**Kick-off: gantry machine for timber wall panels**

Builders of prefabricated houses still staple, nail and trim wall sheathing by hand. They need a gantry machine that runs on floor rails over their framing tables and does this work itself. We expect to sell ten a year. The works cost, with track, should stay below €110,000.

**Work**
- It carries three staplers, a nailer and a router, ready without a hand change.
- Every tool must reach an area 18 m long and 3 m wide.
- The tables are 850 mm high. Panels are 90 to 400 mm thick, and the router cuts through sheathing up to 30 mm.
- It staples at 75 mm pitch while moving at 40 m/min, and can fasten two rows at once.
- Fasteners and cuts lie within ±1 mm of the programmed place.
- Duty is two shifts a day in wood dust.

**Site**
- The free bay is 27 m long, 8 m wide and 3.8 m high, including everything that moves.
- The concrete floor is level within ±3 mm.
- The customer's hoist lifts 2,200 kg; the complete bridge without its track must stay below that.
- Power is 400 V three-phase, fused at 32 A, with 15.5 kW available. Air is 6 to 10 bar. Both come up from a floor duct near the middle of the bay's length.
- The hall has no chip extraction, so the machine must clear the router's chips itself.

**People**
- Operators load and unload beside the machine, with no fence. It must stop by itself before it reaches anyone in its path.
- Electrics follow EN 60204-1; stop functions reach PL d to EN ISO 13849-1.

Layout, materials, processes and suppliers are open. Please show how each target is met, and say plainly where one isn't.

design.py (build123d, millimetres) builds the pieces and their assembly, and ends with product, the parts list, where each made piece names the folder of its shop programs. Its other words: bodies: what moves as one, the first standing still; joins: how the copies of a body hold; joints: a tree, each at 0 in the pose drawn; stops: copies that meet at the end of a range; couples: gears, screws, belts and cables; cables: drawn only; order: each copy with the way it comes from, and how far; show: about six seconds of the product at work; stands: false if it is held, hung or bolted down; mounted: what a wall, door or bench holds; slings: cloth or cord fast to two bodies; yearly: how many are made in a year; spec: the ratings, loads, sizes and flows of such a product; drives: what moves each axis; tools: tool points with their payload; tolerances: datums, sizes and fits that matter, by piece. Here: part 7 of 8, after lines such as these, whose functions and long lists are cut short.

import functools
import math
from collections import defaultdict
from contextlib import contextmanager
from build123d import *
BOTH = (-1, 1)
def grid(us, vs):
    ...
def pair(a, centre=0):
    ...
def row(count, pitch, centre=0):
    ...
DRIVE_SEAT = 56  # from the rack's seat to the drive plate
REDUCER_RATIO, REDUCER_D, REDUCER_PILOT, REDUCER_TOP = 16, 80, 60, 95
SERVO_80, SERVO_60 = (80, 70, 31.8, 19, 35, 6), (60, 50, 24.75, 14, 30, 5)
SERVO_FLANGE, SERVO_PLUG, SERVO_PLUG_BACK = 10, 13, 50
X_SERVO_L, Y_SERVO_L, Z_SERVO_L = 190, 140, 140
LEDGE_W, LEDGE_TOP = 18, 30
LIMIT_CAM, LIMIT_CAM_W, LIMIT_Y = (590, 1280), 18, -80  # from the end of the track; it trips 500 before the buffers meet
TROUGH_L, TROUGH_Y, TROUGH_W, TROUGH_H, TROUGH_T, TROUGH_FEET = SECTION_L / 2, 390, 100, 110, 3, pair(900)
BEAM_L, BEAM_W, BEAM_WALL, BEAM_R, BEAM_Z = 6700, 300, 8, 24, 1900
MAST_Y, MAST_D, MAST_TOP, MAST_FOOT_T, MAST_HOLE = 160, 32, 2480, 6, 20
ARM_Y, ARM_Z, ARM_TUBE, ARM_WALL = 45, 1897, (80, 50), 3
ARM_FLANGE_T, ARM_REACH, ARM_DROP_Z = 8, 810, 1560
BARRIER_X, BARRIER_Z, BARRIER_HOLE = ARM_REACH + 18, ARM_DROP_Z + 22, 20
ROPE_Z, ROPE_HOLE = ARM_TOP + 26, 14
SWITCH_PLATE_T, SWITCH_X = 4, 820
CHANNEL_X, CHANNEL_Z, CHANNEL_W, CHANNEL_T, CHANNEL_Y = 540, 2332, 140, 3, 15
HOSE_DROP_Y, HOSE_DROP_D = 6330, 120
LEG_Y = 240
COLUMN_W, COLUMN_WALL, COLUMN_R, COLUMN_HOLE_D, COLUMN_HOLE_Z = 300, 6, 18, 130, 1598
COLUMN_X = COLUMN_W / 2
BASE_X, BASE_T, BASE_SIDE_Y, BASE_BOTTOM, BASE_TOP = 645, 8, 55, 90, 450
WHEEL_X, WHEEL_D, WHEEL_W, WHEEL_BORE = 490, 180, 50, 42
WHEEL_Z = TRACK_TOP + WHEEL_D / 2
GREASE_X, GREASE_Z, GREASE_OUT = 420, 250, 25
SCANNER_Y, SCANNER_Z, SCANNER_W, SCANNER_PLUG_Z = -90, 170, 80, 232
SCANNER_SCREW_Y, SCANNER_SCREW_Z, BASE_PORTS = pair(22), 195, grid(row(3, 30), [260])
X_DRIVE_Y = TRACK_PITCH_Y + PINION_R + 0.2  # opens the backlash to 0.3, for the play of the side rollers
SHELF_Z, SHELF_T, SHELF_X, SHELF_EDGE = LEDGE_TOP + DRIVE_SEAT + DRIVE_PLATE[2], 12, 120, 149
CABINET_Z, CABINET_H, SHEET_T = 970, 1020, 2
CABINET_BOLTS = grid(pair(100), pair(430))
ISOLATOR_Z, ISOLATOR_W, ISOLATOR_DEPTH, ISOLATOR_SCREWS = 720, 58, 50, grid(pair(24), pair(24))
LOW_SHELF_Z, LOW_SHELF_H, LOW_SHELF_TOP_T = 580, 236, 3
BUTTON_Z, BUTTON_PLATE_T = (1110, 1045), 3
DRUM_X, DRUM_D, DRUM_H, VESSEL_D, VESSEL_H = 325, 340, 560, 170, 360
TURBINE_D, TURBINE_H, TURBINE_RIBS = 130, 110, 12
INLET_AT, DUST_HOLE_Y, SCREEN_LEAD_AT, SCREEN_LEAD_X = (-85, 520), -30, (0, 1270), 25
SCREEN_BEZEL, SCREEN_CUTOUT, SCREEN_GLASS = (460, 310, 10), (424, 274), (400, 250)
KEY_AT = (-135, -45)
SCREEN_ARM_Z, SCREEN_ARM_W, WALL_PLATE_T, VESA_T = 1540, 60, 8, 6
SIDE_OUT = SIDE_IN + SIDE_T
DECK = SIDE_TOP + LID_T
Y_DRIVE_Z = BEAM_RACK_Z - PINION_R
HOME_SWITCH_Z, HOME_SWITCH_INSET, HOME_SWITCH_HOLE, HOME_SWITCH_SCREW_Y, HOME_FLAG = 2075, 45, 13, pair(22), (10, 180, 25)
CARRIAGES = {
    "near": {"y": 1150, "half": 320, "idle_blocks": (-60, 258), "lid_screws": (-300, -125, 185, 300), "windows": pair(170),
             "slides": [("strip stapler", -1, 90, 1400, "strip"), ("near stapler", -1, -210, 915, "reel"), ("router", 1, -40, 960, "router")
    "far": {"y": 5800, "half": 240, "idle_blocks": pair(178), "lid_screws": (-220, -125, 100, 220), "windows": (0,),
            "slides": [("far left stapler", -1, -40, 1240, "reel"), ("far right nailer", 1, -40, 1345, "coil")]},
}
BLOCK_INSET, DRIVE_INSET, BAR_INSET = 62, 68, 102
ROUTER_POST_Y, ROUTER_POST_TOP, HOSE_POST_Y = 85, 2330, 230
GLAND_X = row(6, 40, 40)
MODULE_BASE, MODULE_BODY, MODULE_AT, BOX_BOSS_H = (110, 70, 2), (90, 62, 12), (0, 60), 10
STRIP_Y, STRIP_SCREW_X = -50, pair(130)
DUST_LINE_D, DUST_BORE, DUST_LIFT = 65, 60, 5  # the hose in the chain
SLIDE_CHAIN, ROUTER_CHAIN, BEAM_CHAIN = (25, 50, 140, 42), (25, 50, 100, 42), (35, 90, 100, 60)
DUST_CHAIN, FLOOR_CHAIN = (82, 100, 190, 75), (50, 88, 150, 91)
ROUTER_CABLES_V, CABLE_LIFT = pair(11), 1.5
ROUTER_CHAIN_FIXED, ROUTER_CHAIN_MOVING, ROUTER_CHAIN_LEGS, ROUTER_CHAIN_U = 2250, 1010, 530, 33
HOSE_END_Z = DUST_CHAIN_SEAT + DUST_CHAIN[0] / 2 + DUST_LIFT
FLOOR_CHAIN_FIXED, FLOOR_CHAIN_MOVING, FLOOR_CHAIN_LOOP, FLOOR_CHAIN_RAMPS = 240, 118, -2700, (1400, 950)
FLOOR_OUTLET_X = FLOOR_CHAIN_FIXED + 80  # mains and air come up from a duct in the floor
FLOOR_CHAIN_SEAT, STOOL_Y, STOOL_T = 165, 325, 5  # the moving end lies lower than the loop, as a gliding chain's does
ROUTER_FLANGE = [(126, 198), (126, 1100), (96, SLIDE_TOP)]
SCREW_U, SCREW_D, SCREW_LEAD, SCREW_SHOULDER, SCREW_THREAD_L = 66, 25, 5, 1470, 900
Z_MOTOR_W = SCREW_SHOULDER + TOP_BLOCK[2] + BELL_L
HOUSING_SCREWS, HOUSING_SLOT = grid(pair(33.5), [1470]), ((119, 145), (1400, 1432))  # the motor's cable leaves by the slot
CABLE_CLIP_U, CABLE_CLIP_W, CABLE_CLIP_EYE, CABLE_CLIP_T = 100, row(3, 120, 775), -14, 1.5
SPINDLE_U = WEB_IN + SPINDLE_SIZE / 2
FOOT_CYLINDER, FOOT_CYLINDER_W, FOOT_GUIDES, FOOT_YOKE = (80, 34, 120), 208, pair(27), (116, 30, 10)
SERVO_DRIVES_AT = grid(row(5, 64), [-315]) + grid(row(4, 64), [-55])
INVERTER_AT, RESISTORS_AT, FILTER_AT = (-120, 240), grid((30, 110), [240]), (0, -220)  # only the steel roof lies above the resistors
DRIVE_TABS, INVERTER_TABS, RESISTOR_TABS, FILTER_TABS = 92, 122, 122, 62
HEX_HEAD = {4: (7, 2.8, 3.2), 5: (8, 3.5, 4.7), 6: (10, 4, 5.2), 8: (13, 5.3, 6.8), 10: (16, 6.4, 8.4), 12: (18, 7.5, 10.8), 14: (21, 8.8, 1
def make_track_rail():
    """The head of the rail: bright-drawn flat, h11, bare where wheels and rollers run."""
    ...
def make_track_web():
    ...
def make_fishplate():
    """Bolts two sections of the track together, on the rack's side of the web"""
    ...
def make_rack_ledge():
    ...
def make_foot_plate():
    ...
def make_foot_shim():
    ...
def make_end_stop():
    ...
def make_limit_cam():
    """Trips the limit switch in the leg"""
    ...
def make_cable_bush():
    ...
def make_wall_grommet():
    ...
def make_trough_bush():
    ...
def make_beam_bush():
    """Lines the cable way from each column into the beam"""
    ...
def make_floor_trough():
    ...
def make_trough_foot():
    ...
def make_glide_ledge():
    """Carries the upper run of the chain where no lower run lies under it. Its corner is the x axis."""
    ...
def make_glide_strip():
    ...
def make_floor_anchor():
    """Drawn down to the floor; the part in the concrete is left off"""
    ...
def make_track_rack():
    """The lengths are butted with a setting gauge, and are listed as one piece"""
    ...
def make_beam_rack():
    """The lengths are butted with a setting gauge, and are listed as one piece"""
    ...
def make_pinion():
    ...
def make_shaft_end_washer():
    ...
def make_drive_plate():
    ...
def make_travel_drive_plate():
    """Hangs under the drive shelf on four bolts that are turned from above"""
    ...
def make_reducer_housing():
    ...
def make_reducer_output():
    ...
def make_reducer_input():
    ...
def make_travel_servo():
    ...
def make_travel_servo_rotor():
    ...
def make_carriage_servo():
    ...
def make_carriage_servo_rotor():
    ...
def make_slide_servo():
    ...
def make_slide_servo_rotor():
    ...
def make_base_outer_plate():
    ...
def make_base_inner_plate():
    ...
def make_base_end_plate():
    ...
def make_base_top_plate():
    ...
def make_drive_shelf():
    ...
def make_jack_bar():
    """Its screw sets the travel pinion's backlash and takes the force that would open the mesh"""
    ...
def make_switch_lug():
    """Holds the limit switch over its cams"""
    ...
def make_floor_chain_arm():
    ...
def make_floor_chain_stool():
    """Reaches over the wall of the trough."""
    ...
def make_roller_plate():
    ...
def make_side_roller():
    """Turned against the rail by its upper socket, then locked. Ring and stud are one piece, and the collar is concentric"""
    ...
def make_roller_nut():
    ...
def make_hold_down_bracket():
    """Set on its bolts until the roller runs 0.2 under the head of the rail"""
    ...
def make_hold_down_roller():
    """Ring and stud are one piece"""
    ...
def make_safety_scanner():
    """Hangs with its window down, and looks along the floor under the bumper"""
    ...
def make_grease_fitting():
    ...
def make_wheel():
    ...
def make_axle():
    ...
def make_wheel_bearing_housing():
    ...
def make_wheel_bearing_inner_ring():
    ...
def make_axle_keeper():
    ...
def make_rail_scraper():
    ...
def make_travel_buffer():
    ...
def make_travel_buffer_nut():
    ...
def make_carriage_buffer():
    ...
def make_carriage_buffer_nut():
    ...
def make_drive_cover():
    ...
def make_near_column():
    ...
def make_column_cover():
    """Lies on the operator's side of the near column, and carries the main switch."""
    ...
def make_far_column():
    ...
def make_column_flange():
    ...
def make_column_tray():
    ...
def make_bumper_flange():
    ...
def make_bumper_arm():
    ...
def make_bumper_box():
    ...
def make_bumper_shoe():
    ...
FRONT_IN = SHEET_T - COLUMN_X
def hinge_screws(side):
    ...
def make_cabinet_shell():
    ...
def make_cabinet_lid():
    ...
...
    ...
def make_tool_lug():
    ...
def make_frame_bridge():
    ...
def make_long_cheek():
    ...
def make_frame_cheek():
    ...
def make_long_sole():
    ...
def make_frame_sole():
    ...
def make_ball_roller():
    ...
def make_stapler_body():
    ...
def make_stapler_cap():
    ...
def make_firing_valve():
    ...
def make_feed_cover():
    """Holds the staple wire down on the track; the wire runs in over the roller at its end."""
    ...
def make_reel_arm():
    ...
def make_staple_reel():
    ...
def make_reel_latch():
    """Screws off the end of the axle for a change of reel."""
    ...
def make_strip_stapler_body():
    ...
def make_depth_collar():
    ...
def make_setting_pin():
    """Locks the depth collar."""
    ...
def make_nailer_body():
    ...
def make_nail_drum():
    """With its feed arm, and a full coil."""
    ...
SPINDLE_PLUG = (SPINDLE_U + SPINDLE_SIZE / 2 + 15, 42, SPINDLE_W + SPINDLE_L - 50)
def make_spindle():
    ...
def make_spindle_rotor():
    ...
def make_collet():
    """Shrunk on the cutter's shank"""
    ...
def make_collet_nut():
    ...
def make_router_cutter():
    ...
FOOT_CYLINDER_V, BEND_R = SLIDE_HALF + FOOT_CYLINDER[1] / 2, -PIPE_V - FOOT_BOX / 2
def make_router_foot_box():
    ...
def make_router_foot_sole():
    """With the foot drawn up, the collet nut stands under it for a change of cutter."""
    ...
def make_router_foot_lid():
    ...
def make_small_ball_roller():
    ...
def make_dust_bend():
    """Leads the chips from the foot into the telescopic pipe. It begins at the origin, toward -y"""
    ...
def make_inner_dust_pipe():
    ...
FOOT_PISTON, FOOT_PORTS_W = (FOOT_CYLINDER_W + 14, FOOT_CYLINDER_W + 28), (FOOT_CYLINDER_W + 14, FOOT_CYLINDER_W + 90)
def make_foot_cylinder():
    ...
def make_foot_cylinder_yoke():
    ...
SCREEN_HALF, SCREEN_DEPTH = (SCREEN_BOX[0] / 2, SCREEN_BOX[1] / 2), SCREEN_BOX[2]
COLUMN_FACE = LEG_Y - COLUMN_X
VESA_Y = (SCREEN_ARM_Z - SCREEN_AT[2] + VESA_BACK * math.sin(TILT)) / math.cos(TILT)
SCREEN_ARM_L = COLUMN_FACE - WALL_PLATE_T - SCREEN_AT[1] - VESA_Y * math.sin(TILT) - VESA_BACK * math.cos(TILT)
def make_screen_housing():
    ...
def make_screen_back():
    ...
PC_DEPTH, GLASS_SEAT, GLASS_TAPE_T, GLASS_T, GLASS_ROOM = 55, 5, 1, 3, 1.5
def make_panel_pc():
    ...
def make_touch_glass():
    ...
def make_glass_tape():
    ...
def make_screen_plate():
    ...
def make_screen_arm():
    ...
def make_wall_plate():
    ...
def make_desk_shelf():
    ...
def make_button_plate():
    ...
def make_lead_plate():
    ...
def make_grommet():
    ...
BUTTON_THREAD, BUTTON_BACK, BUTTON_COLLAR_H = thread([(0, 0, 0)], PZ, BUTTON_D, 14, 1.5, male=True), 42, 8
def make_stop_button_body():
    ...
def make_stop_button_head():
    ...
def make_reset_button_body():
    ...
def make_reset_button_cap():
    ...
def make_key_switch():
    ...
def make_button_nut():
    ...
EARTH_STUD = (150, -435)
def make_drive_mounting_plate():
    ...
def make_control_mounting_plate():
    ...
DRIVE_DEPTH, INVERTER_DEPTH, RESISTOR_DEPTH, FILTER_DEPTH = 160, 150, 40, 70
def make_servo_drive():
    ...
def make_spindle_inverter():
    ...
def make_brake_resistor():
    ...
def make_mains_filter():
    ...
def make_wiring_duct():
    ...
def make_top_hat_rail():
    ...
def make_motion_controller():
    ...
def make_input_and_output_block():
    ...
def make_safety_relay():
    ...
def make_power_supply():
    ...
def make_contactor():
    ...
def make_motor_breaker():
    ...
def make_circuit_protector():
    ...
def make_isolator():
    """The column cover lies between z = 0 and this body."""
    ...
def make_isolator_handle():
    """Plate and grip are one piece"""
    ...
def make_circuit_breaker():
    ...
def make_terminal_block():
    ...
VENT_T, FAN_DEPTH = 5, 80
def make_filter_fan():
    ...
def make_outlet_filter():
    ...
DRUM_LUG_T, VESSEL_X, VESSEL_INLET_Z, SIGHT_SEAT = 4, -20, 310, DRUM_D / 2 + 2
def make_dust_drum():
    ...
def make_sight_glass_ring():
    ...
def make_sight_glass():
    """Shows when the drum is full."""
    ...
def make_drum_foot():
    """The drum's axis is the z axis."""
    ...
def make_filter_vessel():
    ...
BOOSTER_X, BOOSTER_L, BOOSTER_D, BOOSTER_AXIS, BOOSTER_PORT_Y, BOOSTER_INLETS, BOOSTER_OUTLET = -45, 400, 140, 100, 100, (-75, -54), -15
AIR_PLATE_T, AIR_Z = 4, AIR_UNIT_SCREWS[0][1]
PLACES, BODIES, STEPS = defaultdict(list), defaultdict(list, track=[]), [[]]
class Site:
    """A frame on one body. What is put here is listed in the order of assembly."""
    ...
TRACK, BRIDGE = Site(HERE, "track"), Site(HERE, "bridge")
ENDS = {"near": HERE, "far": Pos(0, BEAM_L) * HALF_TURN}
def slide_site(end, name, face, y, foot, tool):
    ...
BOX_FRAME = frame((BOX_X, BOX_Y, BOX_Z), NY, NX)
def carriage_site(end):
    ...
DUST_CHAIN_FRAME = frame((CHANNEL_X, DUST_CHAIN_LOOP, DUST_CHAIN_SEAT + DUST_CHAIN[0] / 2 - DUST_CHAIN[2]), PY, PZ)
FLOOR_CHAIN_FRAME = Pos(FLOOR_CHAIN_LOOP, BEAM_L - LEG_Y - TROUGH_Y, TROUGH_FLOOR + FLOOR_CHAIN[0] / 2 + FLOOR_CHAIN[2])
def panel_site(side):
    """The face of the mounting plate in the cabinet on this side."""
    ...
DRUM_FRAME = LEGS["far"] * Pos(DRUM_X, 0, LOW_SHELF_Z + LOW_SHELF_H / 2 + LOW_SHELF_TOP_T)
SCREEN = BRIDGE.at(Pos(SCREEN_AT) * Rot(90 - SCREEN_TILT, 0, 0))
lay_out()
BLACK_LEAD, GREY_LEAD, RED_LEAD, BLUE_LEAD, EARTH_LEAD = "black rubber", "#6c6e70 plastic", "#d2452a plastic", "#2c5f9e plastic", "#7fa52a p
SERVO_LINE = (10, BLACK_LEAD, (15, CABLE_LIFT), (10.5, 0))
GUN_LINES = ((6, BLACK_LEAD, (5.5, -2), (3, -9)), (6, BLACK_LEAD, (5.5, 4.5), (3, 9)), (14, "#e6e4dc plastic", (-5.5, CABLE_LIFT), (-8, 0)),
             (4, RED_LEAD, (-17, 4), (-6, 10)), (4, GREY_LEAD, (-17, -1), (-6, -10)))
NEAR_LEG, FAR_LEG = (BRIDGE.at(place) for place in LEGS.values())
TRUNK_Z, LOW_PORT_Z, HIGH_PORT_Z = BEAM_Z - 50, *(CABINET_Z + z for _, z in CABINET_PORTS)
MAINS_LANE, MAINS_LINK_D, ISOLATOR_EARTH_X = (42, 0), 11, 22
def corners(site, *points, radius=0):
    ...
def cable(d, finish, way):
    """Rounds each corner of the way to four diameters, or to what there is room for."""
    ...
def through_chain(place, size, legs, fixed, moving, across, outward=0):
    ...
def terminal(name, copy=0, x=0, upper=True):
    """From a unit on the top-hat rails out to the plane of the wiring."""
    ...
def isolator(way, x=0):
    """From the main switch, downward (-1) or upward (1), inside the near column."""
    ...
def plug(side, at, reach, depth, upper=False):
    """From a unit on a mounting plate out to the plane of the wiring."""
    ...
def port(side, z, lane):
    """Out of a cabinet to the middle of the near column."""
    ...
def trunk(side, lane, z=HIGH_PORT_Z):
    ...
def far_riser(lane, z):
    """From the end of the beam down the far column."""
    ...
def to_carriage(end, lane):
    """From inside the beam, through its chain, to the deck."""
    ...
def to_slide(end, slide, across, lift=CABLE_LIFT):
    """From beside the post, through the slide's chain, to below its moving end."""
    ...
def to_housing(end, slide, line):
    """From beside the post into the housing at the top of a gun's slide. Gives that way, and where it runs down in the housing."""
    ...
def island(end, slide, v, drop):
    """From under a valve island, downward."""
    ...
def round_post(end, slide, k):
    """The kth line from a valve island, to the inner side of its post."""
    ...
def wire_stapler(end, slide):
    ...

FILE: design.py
def wire_router_foot(end, slide):
    """Two hoses to the nearer cylinder, and on from its twin ports to the other."""
    site, port = slide_site(end, *slide), SPINDLE_U + FOOT_CYLINDER[0] / 2
    for k, (w, lift) in enumerate(zip(FOOT_PORTS_W[::-1], (-1, 4))):
        u, edge, out = ROUTER_CHAIN_U + ROUTER_CHAIN[0] / 2 + lift, ROUTER_FLANGE[0][0] + 4 + 5 * k, port + 25 + 10 * k
        source = round_post(end, SLIDES["strip stapler"], len(GUN_LINES) + k) + corners(carriage_site(end), (0, ROUTER_POST_Y + 15, DECK + 40))
        down = corners(site, (u, ROUTER_CHAIN_V, 925), (edge, 100, 860), *[(edge, SLIDE_HALF - 3, at) for at in (800, 400)], (out, FOOT_CYLINDER_V, 350), (out, FOOT_CYLINDER_V, w), (port, FOOT_CYLINDER_V, w))
        cable(4, (BLACK_LEAD, RED_LEAD)[k], source + to_slide(end, slide, 0, lift)[:-1] + down)
        cable(4, (BLACK_LEAD, RED_LEAD)[k], corners(site, *[(x, side * FOOT_CYLINDER_V, w + 12) for x, side in ((port, 1), (port + 19, 1), (port + 19, -1), (port, -1))]))

def wire_carriage(end, drives):
    spec, carriage = CARRIAGES[end], carriage_site(end)
    lanes = iter(grid(row(3, 11, -9), pair(5.5)))

    def feed(start, side=-1):
        lane = next(lanes)
        return start + trunk(side, (lane[0], lane[1] + 12 * (1 if end == "far" else -1))) + to_carriage(end, lane)

    x, y = SIDE_OUT + REDUCER_TOP + Y_SERVO_L - SERVO_PLUG_BACK, spec["half"] - DRIVE_INSET
    cable(10, BLACK_LEAD, feed(next(drives)) + corners(carriage, *[(20, y - 92, DECK + 70)] * (end == "near"), (x, y - 92, DECK + 70), (x, y, 2060), (x, y, Y_DRIVE_Z + SERVO_80[0] / 2 + SERVO_PLUG)))
    for slide in spec["slides"]:
        site, w = slide_site(end, *slide), Z_MOTOR_W + Z_SERVO_L - SERVO_PLUG_BACK
        up = corners(site, (SCREW_U, 105, w), (SCREW_U, SERVO_60[0] / 2 + SERVO_PLUG, w))
        if slide[4] == "router":
            u, v, (left, right) = ROUTER_CHAIN_U + ROUTER_CHAIN[0] / 2 + CABLE_LIFT, ROUTER_CHAIN_V, ROUTER_CABLES_V
            across = corners(carriage, (-10, ROUTER_POST_Y - 20, DECK + 40))
            cable(10, BLACK_LEAD, feed(next(drives)) + across + to_slide(end, slide, right)[:-1] + corners(site, (u, v + right, 950), (140, v + right, 950), (140, 105, 1400)) + up)
            down = corners(site, (u, v + left, 985), *[(CABLE_CLIP_U, SLIDE_HALF + CABLE_CLIP_V, w) for w in (925, 620)], *[(SPINDLE_PLUG[0], 110, w) for w in (520, SPINDLE_PLUG[2])], SPINDLE_PLUG)
            cable(10, GREY_LEAD, feed(plug(-1, INVERTER_AT, INVERTER_TABS, INVERTER_DEPTH)) + across + to_slide(end, slide, left)[:-1] + down)
            wire_router_foot(end, slide)
        else:
            (way, (u, v)), slot = to_housing(end, slide, SERVO_LINE), HOUSING_SLOT[1][0] + 8
            cable(*SERVO_LINE[:2], feed(next(drives)) + way + corners(site, (u, v, slot), (u, 105, slot), radius=31) + up)
            wire_stapler(end, slide)
    first, second = [slide for slide in spec["slides"] if slide[4] != "router"][::-1]
    beside = lambda slide, z: corners(carriage, (0, slide[2] + 90, z), (slide[1] * 190, slide[2] + 90, z))
    z = INLET_AT[1] + 9 * (1 if end == "far" else -1)
    for slide, x, lane, across in ((first, 15, (-30, 18 * (end == "far")), 17), (second, -2, (-12, 36 if end == "far" else -20), -35)):
        air = corners(FAR_LEG, (130, COLUMN_X + 35, AIR_Z - 45), (210, COLUMN_X + 35, AIR_Z - 45), (210, 290, z), *[(INLET_AT[0] + x, y, z) for y in (290, 60)]) + far_riser(lane, 750)[::-1]
        over = beside(slide, 2330)[slide[0] != "strip stapler":]
        cable(16, BLUE_LEAD, air + to_carriage(end, (across, 0)) + over + island(end, slide, -36, 130)[::-1])
    y = spec["half"] - HOME_SWITCH_INSET
    home = corners(carriage, (SIDE_OUT + HOME_SWITCH_T + 14, y, HOME_SWITCH_Z), (SIDE_OUT + 75, y, HOME_SWITCH_Z), (SIDE_OUT + 60, y + 25, DECK + 35), (0, y + 25, DECK + 25))
    signals = feed(terminal("Terminal block", 0, -60 if end == "near" else -30), 1)
    if end == "far":
        cable(10, GREY_LEAD, signals + beside(first, 2360)[1:] + island(end, first, 0, 110)[::-1])
        cable(6, RED_LEAD, island(end, first, 0, 110) + beside(first, 2400)[1:] + beside(second, 2400)[1:] + island(end, second, 0, 110)[::-1])
        cable(5, BLACK_LEAD, home + beside(first, 2200) + island(end, first, 0, 200)[::-1])
        return
    box = carriage.at(BOX_FRAME)

    def gland(k, target):
        """From under the box to a terminal in it."""
        x = GLAND_X[k]
        return corners(box, (x - 110, -BOX_HALF[1] - 130, GLAND_Z + 45), (x, -BOX_HALF[1] - 90, GLAND_Z), (x, -BOX_HALF[1] + 40, GLAND_Z), (*target, 70), (*target, BOSS_TOP + (24 if target[1] == STRIP_Y else 12)))

    behind = lambda z: corners(carriage, (-190, BOX_POST_Y + 90, z))
    cable(10, GREY_LEAD, signals + behind(2250) + gland(5, (110, STRIP_Y))[:3] + corners(box, (GLAND_X[5] - 25, STRIP_Y - 14, BOSS_TOP + 20)))
    cable(5, BLACK_LEAD, home + corners(carriage, (0, BOX_POST_Y + 110, DECK + 25)) + behind(2200) + gland(4, (90, STRIP_Y)))
    for k, slide in enumerate((first, second)):
        under = island(end, slide, 0, 200 + 15 * k)
        cable(6, RED_LEAD, under + gland(k, (MODULE_AT[0] - 12 + 24 * k, MODULE_AT[1] - 27)))
        cable(5, BLACK_LEAD, island(end, slide, 0, 240 + 15 * k) + gland(2 + k, (30 + 20 * k, STRIP_Y)))
    for x in (-32, 5):  # supply and inputs of the module
        cable(5, GREY_LEAD, corners(box, (x - 60, STRIP_Y + 7, BOSS_TOP + 24), (x - 60, STRIP_Y + 7, 65), (x - 60, MODULE_AT[1] + 65, 45), (x, MODULE_AT[1] + 65, BOSS_TOP + 8), (x, MODULE_AT[1] + 31, BOSS_TOP + 8)))


def wire_bridge(drives):
    servo_plug = lambda leg: corners(leg, (0, -15, 560), *[(0, y, LEDGE_TOP + DRIVE_SEAT + REDUCER_TOP + X_SERVO_L - SERVO_PLUG_BACK) for y in (-15, X_DRIVE_Y - SERVO_80[0] / 2 - SERVO_PLUG)])
    cable(10, BLACK_LEAD, next(drives) + port(-1, LOW_PORT_Z, (0, -15)) + servo_plug(NEAR_LEG)[1:])
    cable(10, BLACK_LEAD, next(drives) + trunk(-1, (28, 0)) + far_riser((28, 0), 800) + servo_plug(FAR_LEG))
    # limit switches, scanners and grease lines on the bases
    for k, (x, z) in enumerate(BASE_PORTS):
        side, lane = k - 1, (-26 + 7 * k, -8)
        if side:
            outside = [(x, SCANNER_Y, z), (side * 560, SCANNER_Y, z), (side * 600, SCANNER_Y, SCANNER_PLUG_Z), (side * (BASE_X + 6), SCANNER_Y, SCANNER_PLUG_Z)]
        else:
            outside = [(x, LIMIT_Y, z), (x, LIMIT_Y, SHELF_Z + SHELF_T + HOME_SWITCH_T + 14)]
        base = lambda leg: corners(leg, (x + 14, 0, 560), (x + 14, 0, 400), (x, -15, z + 40), (x, -15, z), *outside)
        cable(6, BLACK_LEAD, terminal("Safety relay", 0, 15 * side, False) + port(1, LOW_PORT_Z, (20, -20 + 7 * k)) + base(NEAR_LEG))
        cable(6, BLACK_LEAD, terminal("Safety relay", 0, 15 * side, False) + trunk(1, lane) + far_riser(lane, 800) + base(FAR_LEG))
    for leg in (NEAR_LEG, FAR_LEG):
        for side in BOTH:
            y = BASE_SIDE_Y + GREASE_OUT
            cable(6, BLACK_LEAD, corners(leg, (side * (GREASE_X + 14), y, GREASE_Z), (side * WHEEL_X, y, GREASE_Z), (side * WHEEL_X, y, WHEEL_Z + 52)))
    # light barriers
    for end, place in ENDS.items():
        for side in BOTH:
            x, y = side * BARRIER_X, ARM_Y - 4
            arm = corners(BRIDGE.at(place), (side * 20, LEG_Y - 60, ARM_Z), (side * 20, ARM_Y, ARM_Z), (x, ARM_Y, ARM_Z), (x, y, BARRIER_Z + 100), (x, y, BARRIER_Z + BARRIER_D / 2))
            cable(5, BLACK_LEAD, terminal("Safety relay", 0, 15 * side) + trunk(1, (side * 14, -14 if end == "near" else 14)) + arm)

    # mains and air, from the floor
    def floor(across):
        (fixed, run), radius = FLOOR_CHAIN_LEGS, FLOOR_CHAIN[2]
        upper = [(x, across, radius - floor_chain_sag(x)) for x in range(100, round(run), 200)]
        loop = through_chain(FLOOR_CHAIN_FRAME, FLOOR_CHAIN, FLOOR_CHAIN_LEGS, "track", "bridge", across)[1:-1]
        outlet = fixed + FLOOR_OUTLET_X - FLOOR_CHAIN_FIXED
        return corners(Site(FLOOR_CHAIN_FRAME, "track"), (outlet + 4, across, -radius - 28), (outlet - 40, across, -radius)) + loop + corners(Site(FLOOR_CHAIN_FRAME, "bridge"), *upper)

    z, (x, inlet) = FLOOR_CHAIN_SEAT + FLOOR_CHAIN[0] / 2, INLET_AT
    mains = corners(FAR_LEG, (-280, TROUGH_Y + 21, z), (-280, TROUGH_Y + 21, 390), (x - 24, 290, inlet), (x - 24, 0, inlet)) + far_riser(MAINS_LANE, 800)[::-1]
    cable(18, BLACK_LEAD, floor(-21) + mains + corners(NEAR_LEG, (*MAINS_LANE, TRUNK_Z), (*MAINS_LANE, 1000)) + isolator(1)[::-1])
    front, low, high = COLUMN_X + 35, AIR_Z - 45, LOW_SHELF_Z + LOW_SHELF_H / 2 + LOW_SHELF_TOP_T + BOOSTER_AXIS
    for across, u in zip((0, 21), [at - DRUM_X for at in BOOSTER_INLETS]):
        cable(19, BLUE_LEAD, floor(across) + corners(FAR_LEG, (across - 255, TROUGH_Y - across, z), (u, front, low), (u, front, high), (u, BOOSTER_PORT_Y, high)))
    u = BOOSTER_OUTLET - DRUM_X
    cable(27, BLUE_LEAD, corners(FAR_LEG, (u, BOOSTER_PORT_Y, high), (u, front, high), (u, front, low), (-130, front, low)))
    # extractor and dump valve
    top = DRUM_H + VESSEL_H + TURBINE_H / 2
    cable(10, BLACK_LEAD, terminal("Contactor", 2, upper=False) + trunk(1, (28, 12)) + far_riser((28, 12), COLUMN_HOLE_Z + 45) + corners(FAR_LEG, (-28, 200, COLUMN_HOLE_Z + 45), (190, 200, COLUMN_HOLE_Z + 45))
          + corners(BRIDGE.at(DRUM_FRAME), (VESSEL_X - 135, 0, top), (VESSEL_X - TURBINE_D / 2 + 1, 0, top)))
    cable(6, GREY_LEAD, terminal("Terminal block", 0, 0) + trunk(1, (28, -12)) + far_riser((28, -12), 700) + corners(FAR_LEG, (x, 60, inlet + 26), (x, 245, inlet + 26), (-30, 245, AIR_Z - 45), (-30, COLUMN_X + 66, AIR_Z - 45)))
    # dust line
    hose = through_chain(DUST_CHAIN_FRAME, DUST_CHAIN, DUST_CHAIN_LEGS, "bridge", "near carriage", 0, DUST_LIFT)[::-1]
    z, bend = CHANNEL_Z + CHANNEL_T + DUST_CHAIN[0] / 2 - DUST_LIFT, 3 * DUST_LINE_D + 2
    vessel = DRUM_FRAME * Pos(VESSEL_X, VESSEL_D / 2 + 35, DRUM_H + VESSEL_INLET_Z)
    cable(DUST_LINE_D, "#4a3320 plastic", corners(carriage_site("near"), (CHANNEL_X, REDUCER_Y, HOSE_END_Z)) + hose[1:-1]
          + corners(BRIDGE, (CHANNEL_X, HOSE_DROP_Y - 600, z), (CHANNEL_X, HOSE_DROP_Y, z + 170), (CHANNEL_X, HOSE_DROP_Y, 2050), radius=bend)
          + corners(FAR_LEG, (-CHANNEL_X, DUST_HOLE_Y - 3, COLUMN_HOLE_Z), (0, DUST_HOLE_Y - 3, COLUMN_HOLE_Z), (0, 320, COLUMN_HOLE_Z), radius=bend)
          + corners(BRIDGE.at(vessel), (0, 200, 0), (0, 0, 0), radius=bend))
    # stop circuit, screen and antenna
    far = BEAM_L - ARM_Y
    cable(4, "#b8232a plastic", corners(BRIDGE, (SWITCH_X, TENSIONER_Y + TENSIONER_D / 2, ROPE_Z), (ARM_REACH, far, ROPE_Z), (-ARM_REACH, far, ROPE_Z), (-ARM_REACH, ARM_Y, ROPE_Z), radius=13))
    switch = corners(BRIDGE, (SWITCH_X - 24, 100, ROPE_Z), (440, 100, ROPE_Z), (380, ARM_Y, ROPE_Z), (20, ARM_Y, ROPE_Z), (20, LEG_Y - 26, TRUNK_Z + 60))
    cable(6, GREY_LEAD, terminal("Safety relay", 0, -15) + port(1, HIGH_PORT_Z, (0, -26)) + switch[::-1])
    for k, z in enumerate(BUTTON_Z):
        button = corners(NEAR_LEG, (-8 * k, -20, z), (0, BUTTON_BACK - COLUMN_X - SHEET_T - BUTTON_PLATE_T, z))
        cable(6, GREY_LEAD, terminal("Safety relay", 0, 15 * k) + port(1, HIGH_PORT_Z, (-8 * k - 10, -20)) + button)
    arm = corners(BRIDGE, (0, LEG_Y - 40, SCREEN_ARM_Z), (0, COLUMN_FACE - WALL_PLATE_T - SCREEN_ARM_L + 20, SCREEN_ARM_Z)) + corners(SCREEN, (0, VESA_Y, -PC_DEPTH))
    cable(8, GREY_LEAD, terminal("Circuit protector", 0, -15, False) + port(1, HIGH_PORT_Z, (10, 22)) + arm)
    x, (y, z) = BUTTON_BACK - SCREEN_HALF[0] - 7, KEY_AT  # the key switch is wired to the panel PC
    cable(4, GREY_LEAD, corners(SCREEN, (x, y - 9.5, z), (x, y - 32, z), (x + 70, y - 32, z), (x + 70, 1 - SCREEN_CUTOUT[1] / 2, z)))
    (x, z), low = SCREEN_LEAD_AT, -SCREEN_HALF[1]
    hanging = corners(BRIDGE, (x, LEG_Y, z), (x, COLUMN_FACE - 35, z), (x, 10, z - 110), (x, -120, z - 110), radius=35) + corners(SCREEN, (SCREEN_LEAD_X, low - 45, -40), (SCREEN_LEAD_X, 1 - SCREEN_CUTOUT[1] / 2, -40), radius=70)
    cable(5, BLACK_LEAD, terminal("Motion controller", 0, -30) + port(1, HIGH_PORT_Z, (-20, 10)) + hanging)
    cable(5, BLACK_LEAD, terminal("Motion controller", 0, 30) + trunk(1, (0, 26)) + corners(BRIDGE, (0, MAST_Y, BEAM_Z + 60), (0, MAST_Y, MAST_TOP)))


def wire_cabinets():
    mains_filter = lambda upper: plug(1, FILTER_AT, FILTER_TABS, FILTER_DEPTH, upper)
    fused = lambda x: terminal("Circuit protector", 0, x, False)
    links = [(isolator(-1) + corners(NEAR_LEG, (60, 0, ISOLATOR_Z - 130), (60, 0, LOW_PORT_Z + 10)), mains_filter(True) + port(1, LOW_PORT_Z, (10, 0))[:2], 14),
             (mains_filter(False), terminal("Contactor", 0), MAINS_LINK_D), (terminal("Contactor", 0, upper=False), terminal("Contactor", 1), MAINS_LINK_D),
             (terminal("Contactor", 1, upper=False), terminal("Circuit breaker", 0), MAINS_LINK_D), (terminal("Circuit breaker", 0, -15), terminal("Circuit breaker", 1, 15), MAINS_LINK_D),
             (mains_filter(False), terminal("Circuit breaker", 2), MAINS_LINK_D), (terminal("Circuit breaker", 2, -15), terminal("Motor breaker", 0, 15), MAINS_LINK_D),
             (terminal("Motor breaker", upper=False), terminal("Contactor", 2), 6), (terminal("Input and output block", 0, 30, False), terminal("Contactor", 2, -15), 3),
             (terminal("Circuit breaker", 2, upper=False), terminal("Power supply", upper=False), 6), (terminal("Power supply"), terminal("Circuit protector"), 6),
             (fused(-15), terminal("Motion controller", upper=False), 4), (fused(0), terminal("Safety relay", upper=False), 4), (fused(15), terminal("Input and output block", 0, -30, False), 4),
             (terminal("Motion controller", 0, 45), terminal("Input and output block", 0, -45), 5), (terminal("Input and output block", upper=False), terminal("Terminal block", 0, 60), 8),
             *[(terminal("Safety relay", 0, 15, False), terminal("Contactor", k, -15), 3) for k in range(2)], (terminal("Safety relay", 0, -15, False), terminal("Terminal block", 0, -15), 4)]
    for start, end, d in links:
        cable(d, BLUE_LEAD if d < 6 else BLACK_LEAD, start + end[::-1])
    inward = corners(NEAR_LEG, (100, -60, ISOLATOR_Z - 130), (100, -12, LOW_PORT_Z)) + port(1, LOW_PORT_Z, (0, -12))[1::-1]
    cable(5, EARTH_LEAD, isolator(-1, ISOLATOR_EARTH_X) + inward + terminal("Terminal block", 0, 45)[::-1])  # the supply's earth
    inlets = [plug(-1, at, DRIVE_TABS, DRIVE_DEPTH, True) for at in SERVO_DRIVES_AT]
    across = lambda lane: port(1, LOW_PORT_Z, lane)[:2] + port(-1, LOW_PORT_Z, lane)[1::-1]
    cable(10, BLACK_LEAD, terminal("Circuit breaker", 0, upper=False) + across((-20, 0)) + inlets[0][::-1])
    cable(10, BLACK_LEAD, terminal("Circuit breaker", 1, upper=False) + across((-18, 12)) + plug(-1, INVERTER_AT, INVERTER_TABS, INVERTER_DEPTH, True)[::-1])
    cable(6, BLUE_LEAD, terminal("Motion controller", 0, -45, False) + across((-18, -12)) + inlets[-1][::-1])
    cable(6, BLUE_LEAD, terminal("Circuit protector", 0, 15) + across((-8, -24)) + inlets[1][::-1])  # logic and brakes
    cable(5, GREY_LEAD, terminal("Safety relay", 0, -15, False) + across((8, -26)) + inlets[2][::-1])  # safe torque off
    for one, other in zip(inlets, inlets[1:]):  # supply, DC bus, EtherCAT, logic and safe torque off
        cable(8, BLACK_LEAD, one + other[::-1])
    inverter, resistor = (lambda upper: plug(-1, INVERTER_AT, INVERTER_TABS, INVERTER_DEPTH, upper)), (lambda k, upper=False: plug(-1, RESISTORS_AT[k], RESISTOR_TABS, RESISTOR_DEPTH, upper))
    cable(6, BLUE_LEAD, inlets[5] + inverter(True)[::-1])  # EtherCAT
    cable(5, GREY_LEAD, terminal("Safety relay", 0, 0, False) + across((16, -20)) + inverter(True)[::-1])  # ramp stop and safe torque off
    cable(4, BLUE_LEAD, terminal("Circuit protector", 0, 15) + across((22, 10)) + inverter(True)[::-1])  # logic
    for k, source in enumerate((inverter(False), inlets[-1])):
        cable(8, BLACK_LEAD, source + resistor(k)[::-1])
    cable(4, GREY_LEAD, terminal("Input and output block", 0, 45, False) + across((14, 20)) + resistor(1, True)[::-1])  # thermal switches
    cable(4, GREY_LEAD, resistor(1, True) + resistor(0, True)[::-1])
    for side, way in zip(BOTH, (across((0, 24)), [])):
        fan = corners(NEAR_LEG, (side * (BASE_X - FAN_DEPTH - 25), -80, LOW_PORT_Z - 55), *[(side * (BASE_X - FAN_DEPTH - k), -30, LOW_PORT_Z - 55) for k in (25, 0)])
        cable(4, BLACK_LEAD, fused(15) + way + fan)
        earth = corners(panel_site(side), (*EARTH_STUD, 4), (*EARTH_STUD, 200))
        cable(5, EARTH_LEAD, terminal("Terminal block", 0, 45, False) + across((-8, 24)) * (side < 0) + earth[::-1])
        (y, z), x = CABINET_BOLTS[0], COLUMN_X + SHEET_T + HEX_HEAD[6][1]
        cable(5, EARTH_LEAD, earth + corners(NEAR_LEG, *[(side * (x + out), y, CABINET_Z + z) for out in (40, 0)]))
        door, (x, z) = NEAR_LEG.at(body="right door" if side > 0 else "left door"), hinge_screws(-1)[0]
        slack = corners(NEAR_LEG, (side * (x - 110), -90, CABINET_Z + z - 50), (side * (x - 110), -100, CABINET_Z + z + 20))  # lets the door swing wide
        cable(5, EARTH_LEAD, earth + slack + corners(door, *[(side * x, FRONT_IN + out, CABINET_Z + z) for out in (40, 8)]))


def wire_up():
    drives = (plug(-1, at, DRIVE_TABS, DRIVE_DEPTH) for at in SERVO_DRIVES_AT)
    for end in CARRIAGES:
        wire_carriage(end, drives)
    wire_bridge(drives)
    wire_cabinets()


wire_up()


if __name__ == "__main__":
    assembly = Compound(children=[
        *[place * make_track_rail() for place in PLACES["Track rail"]],  # Track rail
        *[place * make_track_web() for place in PLACES["Track web"]],  # Track web
        *[place * make_fishplate() for place in PLACES["Fishplate"]],  # Fishplate
        *[place * make_rack_ledge() for place in PLACES["Rack ledge"]],  # Rack ledge
        *[place * make_foot_plate() for place in PLACES["Foot plate"]],  # Foot plate
        *[place * make_foot_shim() for place in PLACES["Foot shim"]],  # Foot shim
        *[place * make_end_stop() for place in PLACES["End stop"]],  # End stop
        *[place * make_limit_cam() for place in PLACES["Limit cam"]],  # Limit cam
        *[place * make_cable_bush() for place in PLACES["Cable bush"]],  # Cable bush
        *[place * make_wall_grommet() for place in PLACES["Wall grommet"]],  # Wall grommet
        *[place * make_trough_bush() for place in PLACES["Trough bush"]],  # Trough bush
        *[place * make_beam_bush() for place in PLACES["Beam bush"]],  # Beam bush
        *[place * make_floor_trough() for place in PLACES["Floor trough"]],  # Floor trough
        *[place * make_trough_foot() for place in PLACES["Trough foot"]],  # Trough foot
        *[place * make_glide_ledge() for place in PLACES["Glide ledge"]],  # Glide ledge
        *[place * make_glide_strip() for place in PLACES["Glide strip"]],  # Glide strip
        *[place * make_floor_anchor() for place in PLACES["Floor anchor"]],  # Floor anchor
        *[place * make_track_rack() for place in PLACES["Track rack"]],  # Track rack
        *[place * make_beam_rack() for place in PLACES["Beam rack"]],  # Beam rack
        *[place * make_pinion() for place in PLACES["Pinion"]],  # Pinion
        *[place * make_shaft_end_washer() for place in PLACES["Shaft end washer"]],  # Shaft end washer
        *[place * make_drive_plate() for place in PLACES["Drive plate"]],  # Drive plate
        *[place * make_travel_drive_plate() for place in PLACES["Travel drive plate"]],  # Travel drive plate
        *[place * make_reducer_housing() for place in PLACES["Reducer housing"]],  # Reducer housing
        *[place * make_reducer_output() for place in PLACES["Reducer output"]],  # Reducer output
        *[place * make_reducer_input() for place in PLACES["Reducer input"]],  # Reducer input
        *[place * make_travel_servo() for place in PLACES["Travel servo"]],  # Travel servo
        *[place * make_travel_servo_rotor() for place in PLACES["Travel servo rotor"]],  # Travel servo rotor
        *[place * make_carriage_servo() for place in PLACES["Carriage servo"]],  # Carriage servo
        *[place * make_carriage_servo_rotor() for place in PLACES["Carriage servo rotor"]],  # Carriage servo rotor
        *[place * make_slide_servo() for place in PLACES["Slide servo"]],  # Slide servo
        *[place * make_slide_servo_rotor() for place in PLACES["Slide servo rotor"]],  # Slide servo rotor
        *[place * make_base_outer_plate() for place in PLACES["Base outer plate"]],  # Base outer plate
        *[place * make_base_inner_plate() for place in PLACES["Base inner plate"]],  # Base inner plate
        *[place * make_base_end_plate() for place in PLACES["Base end plate"]],  # Base end plate
        *[place * make_base_top_plate() for place in PLACES["Base top plate"]],  # Base top plate
        *[place * make_drive_shelf() for place in PLACES["Drive shelf"]],  # Drive shelf
        *[place * make_jack_bar() for place in PLACES["Jack bar"]],  # Jack bar
        *[place * make_switch_lug() for place in PLACES["Switch lug"]],  # Switch lug
        *[place * make_floor_chain_arm() for place in PLACES["Floor chain arm"]],  # Floor chain arm
        *[place * make_floor_chain_stool() for place in PLACES["Floor chain stool"]],  # Floor chain stool
        *[place * make_roller_plate() for place in PLACES["Roller plate"]],  # Roller plate
        *[place * make_side_roller() for place in PLACES["Side roller"]],  # Side roller
        *[place * make_roller_nut() for place in PLACES["Roller nut"]],  # Roller nut
        *[place * make_hold_down_bracket() for place in PLACES["Hold-down bracket"]],  # Hold-down bracket
        *[place * make_hold_down_roller() for place in PLACES["Hold-down roller"]],  # Hold-down roller
        *[place * make_safety_scanner() for place in PLACES["Safety scanner"]],  # Safety scanner
        *[place * make_grease_fitting() for place in PLACES["Grease fitting"]],  # Grease fitting
        *[place * make_wheel() for place in PLACES["Wheel"]],  # Wheel
        *[place * make_axle() for place in PLACES["Axle"]],  # Axle
        *[place * make_wheel_bearing_housing() for place in PLACES["Wheel bearing housing"]],  # Wheel bearing housing
        *[place * make_wheel_bearing_inner_ring() for place in PLACES["Wheel bearing inner ring"]],  # Wheel bearing inner ring
        *[place * make_axle_keeper() for place in PLACES["Axle keeper"]],  # Axle keeper
        *[place * make_rail_scraper() for place in PLACES["Rail scraper"]],  # Rail scraper
        *[place * make_travel_buffer() for place in PLACES["Travel buffer"]],  # Travel buffer
        *[place * make_travel_buffer_nut() for place in PLACES["Travel buffer nut"]],  # Travel buffer nut
        *[place * make_carriage_buffer() for place in PLACES["Carriage buffer"]],  # Carriage buffer
        *[place * make_carriage_buffer_nut() for place in PLACES["Carriage buffer nut"]],  # Carriage buffer nut
        *[place * make_drive_cover() for place in PLACES["Drive cover"]],  # Drive cover
        *[place * make_near_column() for place in PLACES["Near column"]],  # Near column
        *[place * make_column_cover() for place in PLACES["Column cover"]],  # Column cover
        *[place * make_far_column() for place in PLACES["Far column"]],  # Far column
        *[place * make_column_flange() for place in PLACES["Column flange"]],  # Column flange
        *[place * make_column_tray() for place in PLACES["Column tray"]],  # Column tray
        *[place * make_bumper_flange() for place in PLACES["Bumper flange"]],  # Bumper flange
        *[place * make_bumper_arm() for place in PLACES["Bumper arm"]],  # Bumper arm
        *[place * make_bumper_box() for place in PLACES["Bumper box"]],  # Bumper box
        *[place * make_bumper_shoe() for place in PLACES["Bumper shoe"]],  # Bumper shoe
        *[place * make_cabinet_shell() for place in PLACES["Cabinet shell"]],  # Cabinet shell
        *[place * make_cabinet_lid() for place in PLACES["Cabinet lid"]],  # Cabinet lid
        *[place * make_cabinet_front() for place in PLACES["Cabinet front"]],  # Cabinet front
        *[place * make_door_stop() for place in PLACES["Door stop"]],  # Door stop
        *[place * make_door() for place in PLACES["Door"]],  # Door
        *[place * make_door_seal() for place in PLACES["Door seal"]],  # Door seal
        *[place * make_hinge_frame_leaf() for place in PLACES["Hinge frame leaf"]],  # Hinge frame leaf
        *[place * make_hinge_door_leaf() for place in PLACES["Hinge door leaf"]],  # Hinge door leaf
        *[place * make_lock_housing() for place in PLACES["Lock housing"]],  # Lock housing
        *[place * make_lock_core() for place in PLACES["Lock core"]],  # Lock core
        *[place * make_lock_cam() for place in PLACES["Lock cam"]],  # Lock cam
        *[place * make_lock_nut() for place in PLACES["Lock nut"]],  # Lock nut
        *[place * make_panel_standoff() for place in PLACES["Panel standoff"]],  # Panel standoff
        *[place * make_shelf_shell() for place in PLACES["Shelf shell"]],  # Shelf shell
        *[place * make_shelf_top() for place in PLACES["Shelf top"]],  # Shelf top
        *[place * make_guard_post() for place in PLACES["Guard post"]],  # Guard post
        *[place * make_guard_floor() for place in PLACES["Guard floor"]],  # Guard floor
        *[place * make_guard_roof() for place in PLACES["Guard roof"]],  # Guard roof

        *[place * make_pane_frame() for place in PLACES["Pane frame"]],  # Pane frame
        *[place * make_guard_skin() for place in PLACES["Guard skin"]],  # Guard skin
        *[place * make_tinted_pane() for place in PLACES["Tinted pane"]],  # Tinted pane
        *[place * make_pane_seal() for place in PLACES["Pane seal"]],  # Pane seal
        *[place * make_marker_cone() for place in PLACES["Marker cone"]],  # Marker cone
        *[place * make_cone_base() for place in PLACES["Cone base"]],  # Cone base
        *[place * make_beam_tube() for place in PLACES["Beam tube"]],  # Beam tube
        *[place * make_beam_stub() for place in PLACES["Beam stub"]],  # Beam stub
        *[place * make_beam_end_plate() for place in PLACES["Beam end plate"]],  # Beam end plate
        *[place * make_beam_diaphragm() for place in PLACES["Beam diaphragm"]],  # Beam diaphragm
        *[place * make_beam_cap() for place in PLACES["Beam cap"]],  # Beam cap
        *[place * make_cross_pad() for place in PLACES["Cross pad"]],  # Cross pad
        *[place * make_guide_pad() for place in PLACES["Guide pad"]],  # Guide pad
        *[place * make_rack_pad() for place in PLACES["Rack pad"]],  # Rack pad
        *[place * make_datum_strip() for place in PLACES["Datum strip"]],  # Datum strip
        *[place * make_beam_rail() for place in PLACES["Beam rail"]],  # Beam rail
        *[place * make_beam_guide_block() for place in PLACES["Beam guide block"]],  # Beam guide block
        *[place * make_chain_tray() for place in PLACES["Chain tray"]],  # Chain tray
        *[place * make_home_flag() for place in PLACES["Home flag"]],  # Home flag
        *[place * make_carriage_stop() for place in PLACES["Carriage stop"]],  # Carriage stop
        *[place * make_mast_foot() for place in PLACES["Mast foot"]],  # Mast foot
        *[place * make_mast() for place in PLACES["Mast"]],  # Mast
        *[place * make_antenna() for place in PLACES["Antenna"]],  # Antenna
        *[place * make_outrigger_flange() for place in PLACES["Outrigger flange"]],  # Outrigger flange
        *[place * make_outrigger_arm() for place in PLACES["Outrigger arm"]],  # Outrigger arm
        *[place * make_outrigger_drop() for place in PLACES["Outrigger drop"]],  # Outrigger drop
        *[place * make_light_barrier_sender() for place in PLACES["Light barrier sender"]],  # Light barrier sender
        *[place * make_light_barrier_receiver() for place in PLACES["Light barrier receiver"]],  # Light barrier receiver
        *[place * make_barrier_nut() for place in PLACES["Barrier nut"]],  # Barrier nut
        *[place * make_switch_plate() for place in PLACES["Switch plate"]],  # Switch plate
        *[place * make_rope_switch() for place in PLACES["Rope switch"]],  # Rope switch
        *[place * make_rope_tensioner() for place in PLACES["Rope tensioner"]],  # Rope tensioner
        *[place * make_rope_eye() for place in PLACES["Rope eye"]],  # Rope eye
        *[place * make_channel_post() for place in PLACES["Channel post"]],  # Channel post
        *[place * make_rope_grommet() for place in PLACES["Rope grommet"]],  # Rope grommet
        *[place * make_channel_post_cap() for place in PLACES["Channel post cap"]],  # Channel post cap
        *[place * make_near_hose_channel() for place in PLACES["Near hose channel"]],  # Near hose channel
        *[place * make_middle_hose_channel() for place in PLACES["Middle hose channel"]],  # Middle hose channel
        *[place * make_far_hose_channel() for place in PLACES["Far hose channel"]],  # Far hose channel
        *[place * make_floor_chain() for place in PLACES["Floor chain"]],  # Floor chain
        *[place * make_dust_hose_chain() for place in PLACES["Dust hose chain"]],  # Dust hose chain
        *[place * make_near_carriage_chain() for place in PLACES["Near carriage chain"]],  # Near carriage chain
        *[place * make_far_carriage_chain() for place in PLACES["Far carriage chain"]],  # Far carriage chain
        *[place * make_router_chain() for place in PLACES["Router chain"]],  # Router chain
        *[place * make_strip_stapler_chain() for place in PLACES["Strip stapler chain"]],  # Strip stapler chain
        *[place * make_near_stapler_chain() for place in PLACES["Near stapler chain"]],  # Near stapler chain
        *[place * make_far_right_nailer_chain() for place in PLACES["Far right nailer chain"]],  # Far right nailer chain
        *[place * make_conduit_loop() for place in PLACES["Conduit loop"]],  # Conduit loop
        *[place * make_conduit_clip() for place in PLACES["Conduit clip"]],  # Conduit clip
        *[place * make_warning_tab() for place in PLACES["Warning tab"]],  # Warning tab
        *[place * make_near_drive_side() for place in PLACES["Near drive side"]],  # Near drive side
        *[place * make_near_idle_side() for place in PLACES["Near idle side"]],  # Near idle side
        *[place * make_far_drive_side() for place in PLACES["Far drive side"]],  # Far drive side
        *[place * make_far_idle_side() for place in PLACES["Far idle side"]],  # Far idle side
        *[place * make_slide_plate() for place in PLACES["Slide plate"]],  # Slide plate
        *[place * make_dowel_pin() for place in PLACES["Dowel pin"]],  # Dowel pin
        *[place * make_near_deck() for place in PLACES["Near deck"]],  # Near deck
        *[place * make_far_deck() for place in PLACES["Far deck"]],  # Far deck
        *[place * make_near_carriage_floor() for place in PLACES["Near carriage floor"]],  # Near carriage floor
        *[place * make_far_carriage_floor() for place in PLACES["Far carriage floor"]],  # Far carriage floor
        *[place * make_buffer_block() for place in PLACES["Buffer block"]],  # Buffer block
        *[place * make_buffer_striker() for place in PLACES["Buffer striker"]],  # Buffer striker
        *[place * make_corner_bar() for place in PLACES["Corner bar"]],  # Corner bar
        *[place * make_mesh_adjuster() for place in PLACES["Mesh adjuster"]],  # Mesh adjuster
        *[place * make_home_switch() for place in PLACES["Home switch"]],  # Home switch
        *[place * make_chain_bracket() for place in PLACES["Chain bracket"]],  # Chain bracket
        *[place * make_post_foot() for place in PLACES["Post foot"]],  # Post foot
        *[place * make_chain_post() for place in PLACES["Chain post"]],  # Chain post
        *[place * make_router_post() for place in PLACES["Router post"]],  # Router post
        *[place * make_hose_post() for place in PLACES["Hose post"]],  # Hose post
        *[place * make_tube_plug() for place in PLACES["Tube plug"]],  # Tube plug
        *[place * make_valve_island() for place in PLACES["Valve island"]],  # Valve island
        *[place * make_box_bracket() for place in PLACES["Box bracket"]],  # Box bracket
        *[place * make_junction_box() for place in PLACES["Junction box"]],  # Junction box
        *[place * make_junction_box_lid() for place in PLACES["Junction box lid"]],  # Junction box lid
        *[place * make_cable_gland() for place in PLACES["Cable gland"]],  # Cable gland
        *[place * make_terminal_strip() for place in PLACES["Terminal strip"]],  # Terminal strip
        *[place * make_valve_output_module() for place in PLACES["Valve output module"]],  # Valve output module
        *[place * make_dust_pipe() for place in PLACES["Dust pipe"]],  # Dust pipe
        *[place * make_pipe_bracket() for place in PLACES["Pipe bracket"]],  # Pipe bracket
        *[place * make_hose_arm() for place in PLACES["Hose arm"]],  # Hose arm
        *[place * make_hose_upright() for place in PLACES["Hose upright"]],  # Hose upright
        *[place * make_hose_cuff() for place in PLACES["Hose cuff"]],  # Hose cuff
        *[place * make_pipe_wiper() for place in PLACES["Pipe wiper"]],  # Pipe wiper
        *[place * make_hose_reducer() for place in PLACES["Hose reducer"]],  # Hose reducer
        *[place * make_dust_hose() for place in PLACES["Dust hose"]],  # Dust hose
        *[place * make_hose_clip() for place in PLACES["Hose clip"]],  # Hose clip
        *[place * make_stapler_slide() for place in PLACES["Stapler slide"]],  # Stapler slide
        *[place * make_router_slide() for place in PLACES["Router slide"]],  # Router slide
        *[place * make_slide_rail() for place in PLACES["Slide rail"]],  # Slide rail
        *[place * make_tool_rail() for place in PLACES["Tool rail"]],  # Tool rail
        *[place * make_slide_guide_block() for place in PLACES["Slide guide block"]],  # Slide guide block
        *[place * make_ball_screw() for place in PLACES["Ball screw"]],  # Ball screw
        *[place * make_ball_nut() for place in PLACES["Ball nut"]],  # Ball nut
        *[place * make_nut_block() for place in PLACES["Nut block"]],  # Nut block
        *[place * make_stop_pad() for place in PLACES["Stop pad"]],  # Stop pad
        *[place * make_top_bearing_block() for place in PLACES["Top bearing block"]],  # Top bearing block
        *[place * make_bearing_retainer() for place in PLACES["Bearing retainer"]],  # Bearing retainer
        *[place * make_low_bearing_block() for place in PLACES["Low bearing block"]],  # Low bearing block
        *[place * make_thrust_bearing_outer_ring() for place in PLACES["Thrust bearing outer ring"]],  # Thrust bearing outer ring
        *[place * make_thrust_bearing_inner_ring() for place in PLACES["Thrust bearing inner ring"]],  # Thrust bearing inner ring
        *[place * make_radial_bearing_outer_ring() for place in PLACES["Radial bearing outer ring"]],  # Radial bearing outer ring
        *[place * make_radial_bearing_inner_ring() for place in PLACES["Radial bearing inner ring"]],  # Radial bearing inner ring
        *[place * make_circlip() for place in PLACES["Circlip"]],  # Circlip
        *[place * make_bearing_spacer() for place in PLACES["Bearing spacer"]],  # Bearing spacer
        *[place * make_screw_lock_nut() for place in PLACES["Screw lock nut"]],  # Screw lock nut
        *[place * make_bellows_coupling() for place in PLACES["Bellows coupling"]],  # Bellows coupling
        *[place * make_bell_housing() for place in PLACES["Bell housing"]],  # Bell housing
        *[place * make_stapler_chain_clip() for place in PLACES["Stapler chain clip"]],  # Stapler chain clip
        *[place * make_chain_end_housing() for place in PLACES["Chain end housing"]],  # Chain end housing
        *[place * make_slide_conduit() for place in PLACES["Slide conduit"]],  # Slide conduit
        *[place * make_conduit_holder() for place in PLACES["Conduit holder"]],  # Conduit holder
        *[place * make_router_cable_clip() for place in PLACES["Router cable clip"]],  # Router cable clip
        *[place * make_cable_clip() for place in PLACES["Cable clip"]],  # Cable clip
        *[place * make_cylinder_shelf() for place in PLACES["Cylinder shelf"]],  # Cylinder shelf
        *[place * make_tool_cylinder() for place in PLACES["Tool cylinder"]],  # Tool cylinder
        *[place * make_piston_rod() for place in PLACES["Piston rod"]],  # Piston rod
        *[place * make_nose_nut() for place in PLACES["Nose nut"]],  # Nose nut
        *[place * make_rod_nut() for place in PLACES["Rod nut"]],  # Rod nut
        *[place * make_tool_plate() for place in PLACES["Tool plate"]],  # Tool plate
        *[place * make_tool_lug() for place in PLACES["Tool lug"]],  # Tool lug
        *[place * make_frame_bridge() for place in PLACES["Frame bridge"]],  # Frame bridge
        *[place * make_long_cheek() for place in PLACES["Long cheek"]],  # Long cheek
        *[place * make_frame_cheek() for place in PLACES["Frame cheek"]],  # Frame cheek
        *[place * make_long_sole() for place in PLACES["Long sole"]],  # Long sole
        *[place * make_frame_sole() for place in PLACES["Frame sole"]],  # Frame sole
        *[place * make_ball_roller() for place in PLACES["Ball roller"]],  # Ball roller
        *[place * make_stapler_body() for place in PLACES["Stapler body"]],  # Stapler body
        *[place * make_stapler_cap() for place in PLACES["Stapler cap"]],  # Stapler cap
        *[place * make_firing_valve() for place in PLACES["Firing valve"]],  # Firing valve
        *[place * make_feed_cover() for place in PLACES["Feed cover"]],  # Feed cover
        *[place * make_reel_arm() for place in PLACES["Reel arm"]],  # Reel arm
        *[place * make_staple_reel() for place in PLACES["Staple reel"]],  # Staple reel
        *[place * make_reel_latch() for place in PLACES["Reel latch"]],  # Reel latch
        *[place * make_strip_stapler_body() for place in PLACES["Strip stapler body"]],  # Strip stapler body
        *[place * make_depth_collar() for place in PLACES["Depth collar"]],  # Depth collar
        *[place * make_setting_pin() for place in PLACES["Setting pin"]],  # Setting pin
        *[place * make_nailer_body() for place in PLACES["Nailer body"]],  # Nailer body
        *[place * make_nail_drum() for place in PLACES["Nail drum"]],  # Nail drum
        *[place * make_spindle() for place in PLACES["Spindle"]],  # Spindle
        *[place * make_spindle_rotor() for place in PLACES["Spindle rotor"]],  # Spindle rotor
        *[place * make_collet() for place in PLACES["Collet"]],  # Collet
        *[place * make_collet_nut() for place in PLACES["Collet nut"]],  # Collet nut
        *[place * make_router_cutter() for place in PLACES["Router cutter"]],  # Router cutter
        *[place * make_router_foot_box() for place in PLACES["Router foot box"]],  # Router foot box
        *[place * make_router_foot_sole() for place in PLACES["Router foot sole"]],  # Router foot sole
        *[place * make_router_foot_lid() for place in PLACES["Router foot lid"]],  # Router foot lid
        *[place * make_small_ball_roller() for place in PLACES["Small ball roller"]],  # Small ball roller
        *[place * make_dust_bend() for place in PLACES["Dust bend"]],  # Dust bend
        *[place * make_inner_dust_pipe() for place in PLACES["Inner dust pipe"]],  # Inner dust pipe
        *[place * make_foot_cylinder() for place in PLACES["Foot cylinder"]],  # Foot cylinder
        *[place * make_foot_cylinder_yoke() for place in PLACES["Foot cylinder yoke"]],  # Foot cylinder yoke
        *[place * make_screen_housing() for place in PLACES["Screen housing"]],  # Screen housing
        *[place * make_screen_back() for place in PLACES["Screen back"]],  # Screen back
        *[place * make_panel_pc() for place in PLACES["Panel PC"]],  # Panel PC
        *[place * make_touch_glass() for place in PLACES["Touch glass"]],  # Touch glass
        *[place * make_glass_tape() for place in PLACES["Glass tape"]],  # Glass tape
        *[place * make_screen_plate() for place in PLACES["Screen plate"]],  # Screen plate
        *[place * make_screen_arm() for place in PLACES["Screen arm"]],  # Screen arm
        *[place * make_wall_plate() for place in PLACES["Wall plate"]],  # Wall plate
        *[place * make_desk_shelf() for place in PLACES["Desk shelf"]],  # Desk shelf
        *[place * make_button_plate() for place in PLACES["Button plate"]],  # Button plate
        *[place * make_lead_plate() for place in PLACES["Lead plate"]],  # Lead plate
        *[place * make_grommet() for place in PLACES["Grommet"]],  # Grommet
        *[place * make_stop_button_body() for place in PLACES["Stop button body"]],  # Stop button body
        *[place * make_stop_button_head() for place in PLACES["Stop button head"]],  # Stop button head
        *[place * make_reset_button_body() for place in PLACES["Reset button body"]],  # Reset button body
        *[place * make_reset_button_cap() for place in PLACES["Reset button cap"]],  # Reset button cap
        *[place * make_key_switch() for place in PLACES["Key switch"]],  # Key switch
        *[place * make_button_nut() for place in PLACES["Button nut"]],  # Button nut
        *[place * make_drive_mounting_plate() for place in PLACES["Drive mounting plate"]],  # Drive mounting plate
        *[place * make_control_mounting_plate() for place in PLACES["Control mounting plate"]],  # Control mounting plate
        *[place * make_servo_drive() for place in PLACES["Servo drive"]],  # Servo drive
        *[place * make_spindle_inverter() for place in PLACES["Spindle inverter"]],  # Spindle inverter
        *[place * make_brake_resistor() for place in PLACES["Brake resistor"]],  # Brake resistor
        *[place * make_mains_filter() for place in PLACES["Mains filter"]],  # Mains filter
        *[place * make_wiring_duct() for place in PLACES["Wiring duct"]],  # Wiring duct
        *[place * make_top_hat_rail() for place in PLACES["Top-hat rail"]],  # Top-hat rail
        *[place * make_motion_controller() for place in PLACES["Motion controller"]],  # Motion controller
        *[place * make_input_and_output_block() for place in PLACES["Input and output block"]],  # Input and output block
        *[place * make_safety_relay() for place in PLACES["Safety relay"]],  # Safety relay
        *[place * make_power_supply() for place in PLACES["Power supply"]],  # Power supply
        *[place * make_contactor() for place in PLACES["Contactor"]],  # Contactor
        *[place * make_motor_breaker() for place in PLACES["Motor breaker"]],  # Motor breaker
        *[place * make_circuit_protector() for place in PLACES["Circuit protector"]],  # Circuit protector
        *[place * make_isolator() for place in PLACES["Isolator"]],  # Isolator
        *[place * make_isolator_handle() for place in PLACES["Isolator handle"]],  # Isolator handle
        *[place * make_circuit_breaker() for place in PLACES["Circuit breaker"]],  # Circuit breaker
        *[place * make_terminal_block() for place in PLACES["Terminal block"]],  # Terminal block
        *[place * make_filter_fan() for place in PLACES["Filter fan"]],  # Filter fan
        *[place * make_outlet_filter() for place in PLACES["Outlet filter"]],  # Outlet filter
        *[place * make_dust_drum() for place in PLACES["Dust drum"]],  # Dust drum
        *[place * make_sight_glass_ring() for place in PLACES["Sight glass ring"]],  # Sight glass ring
        *[place * make_sight_glass() for place in PLACES["Sight glass"]],  # Sight glass
        *[place * make_drum_foot() for place in PLACES["Drum foot"]],  # Drum foot
        *[place * make_filter_vessel() for place in PLACES["Filter vessel"]],  # Filter vessel
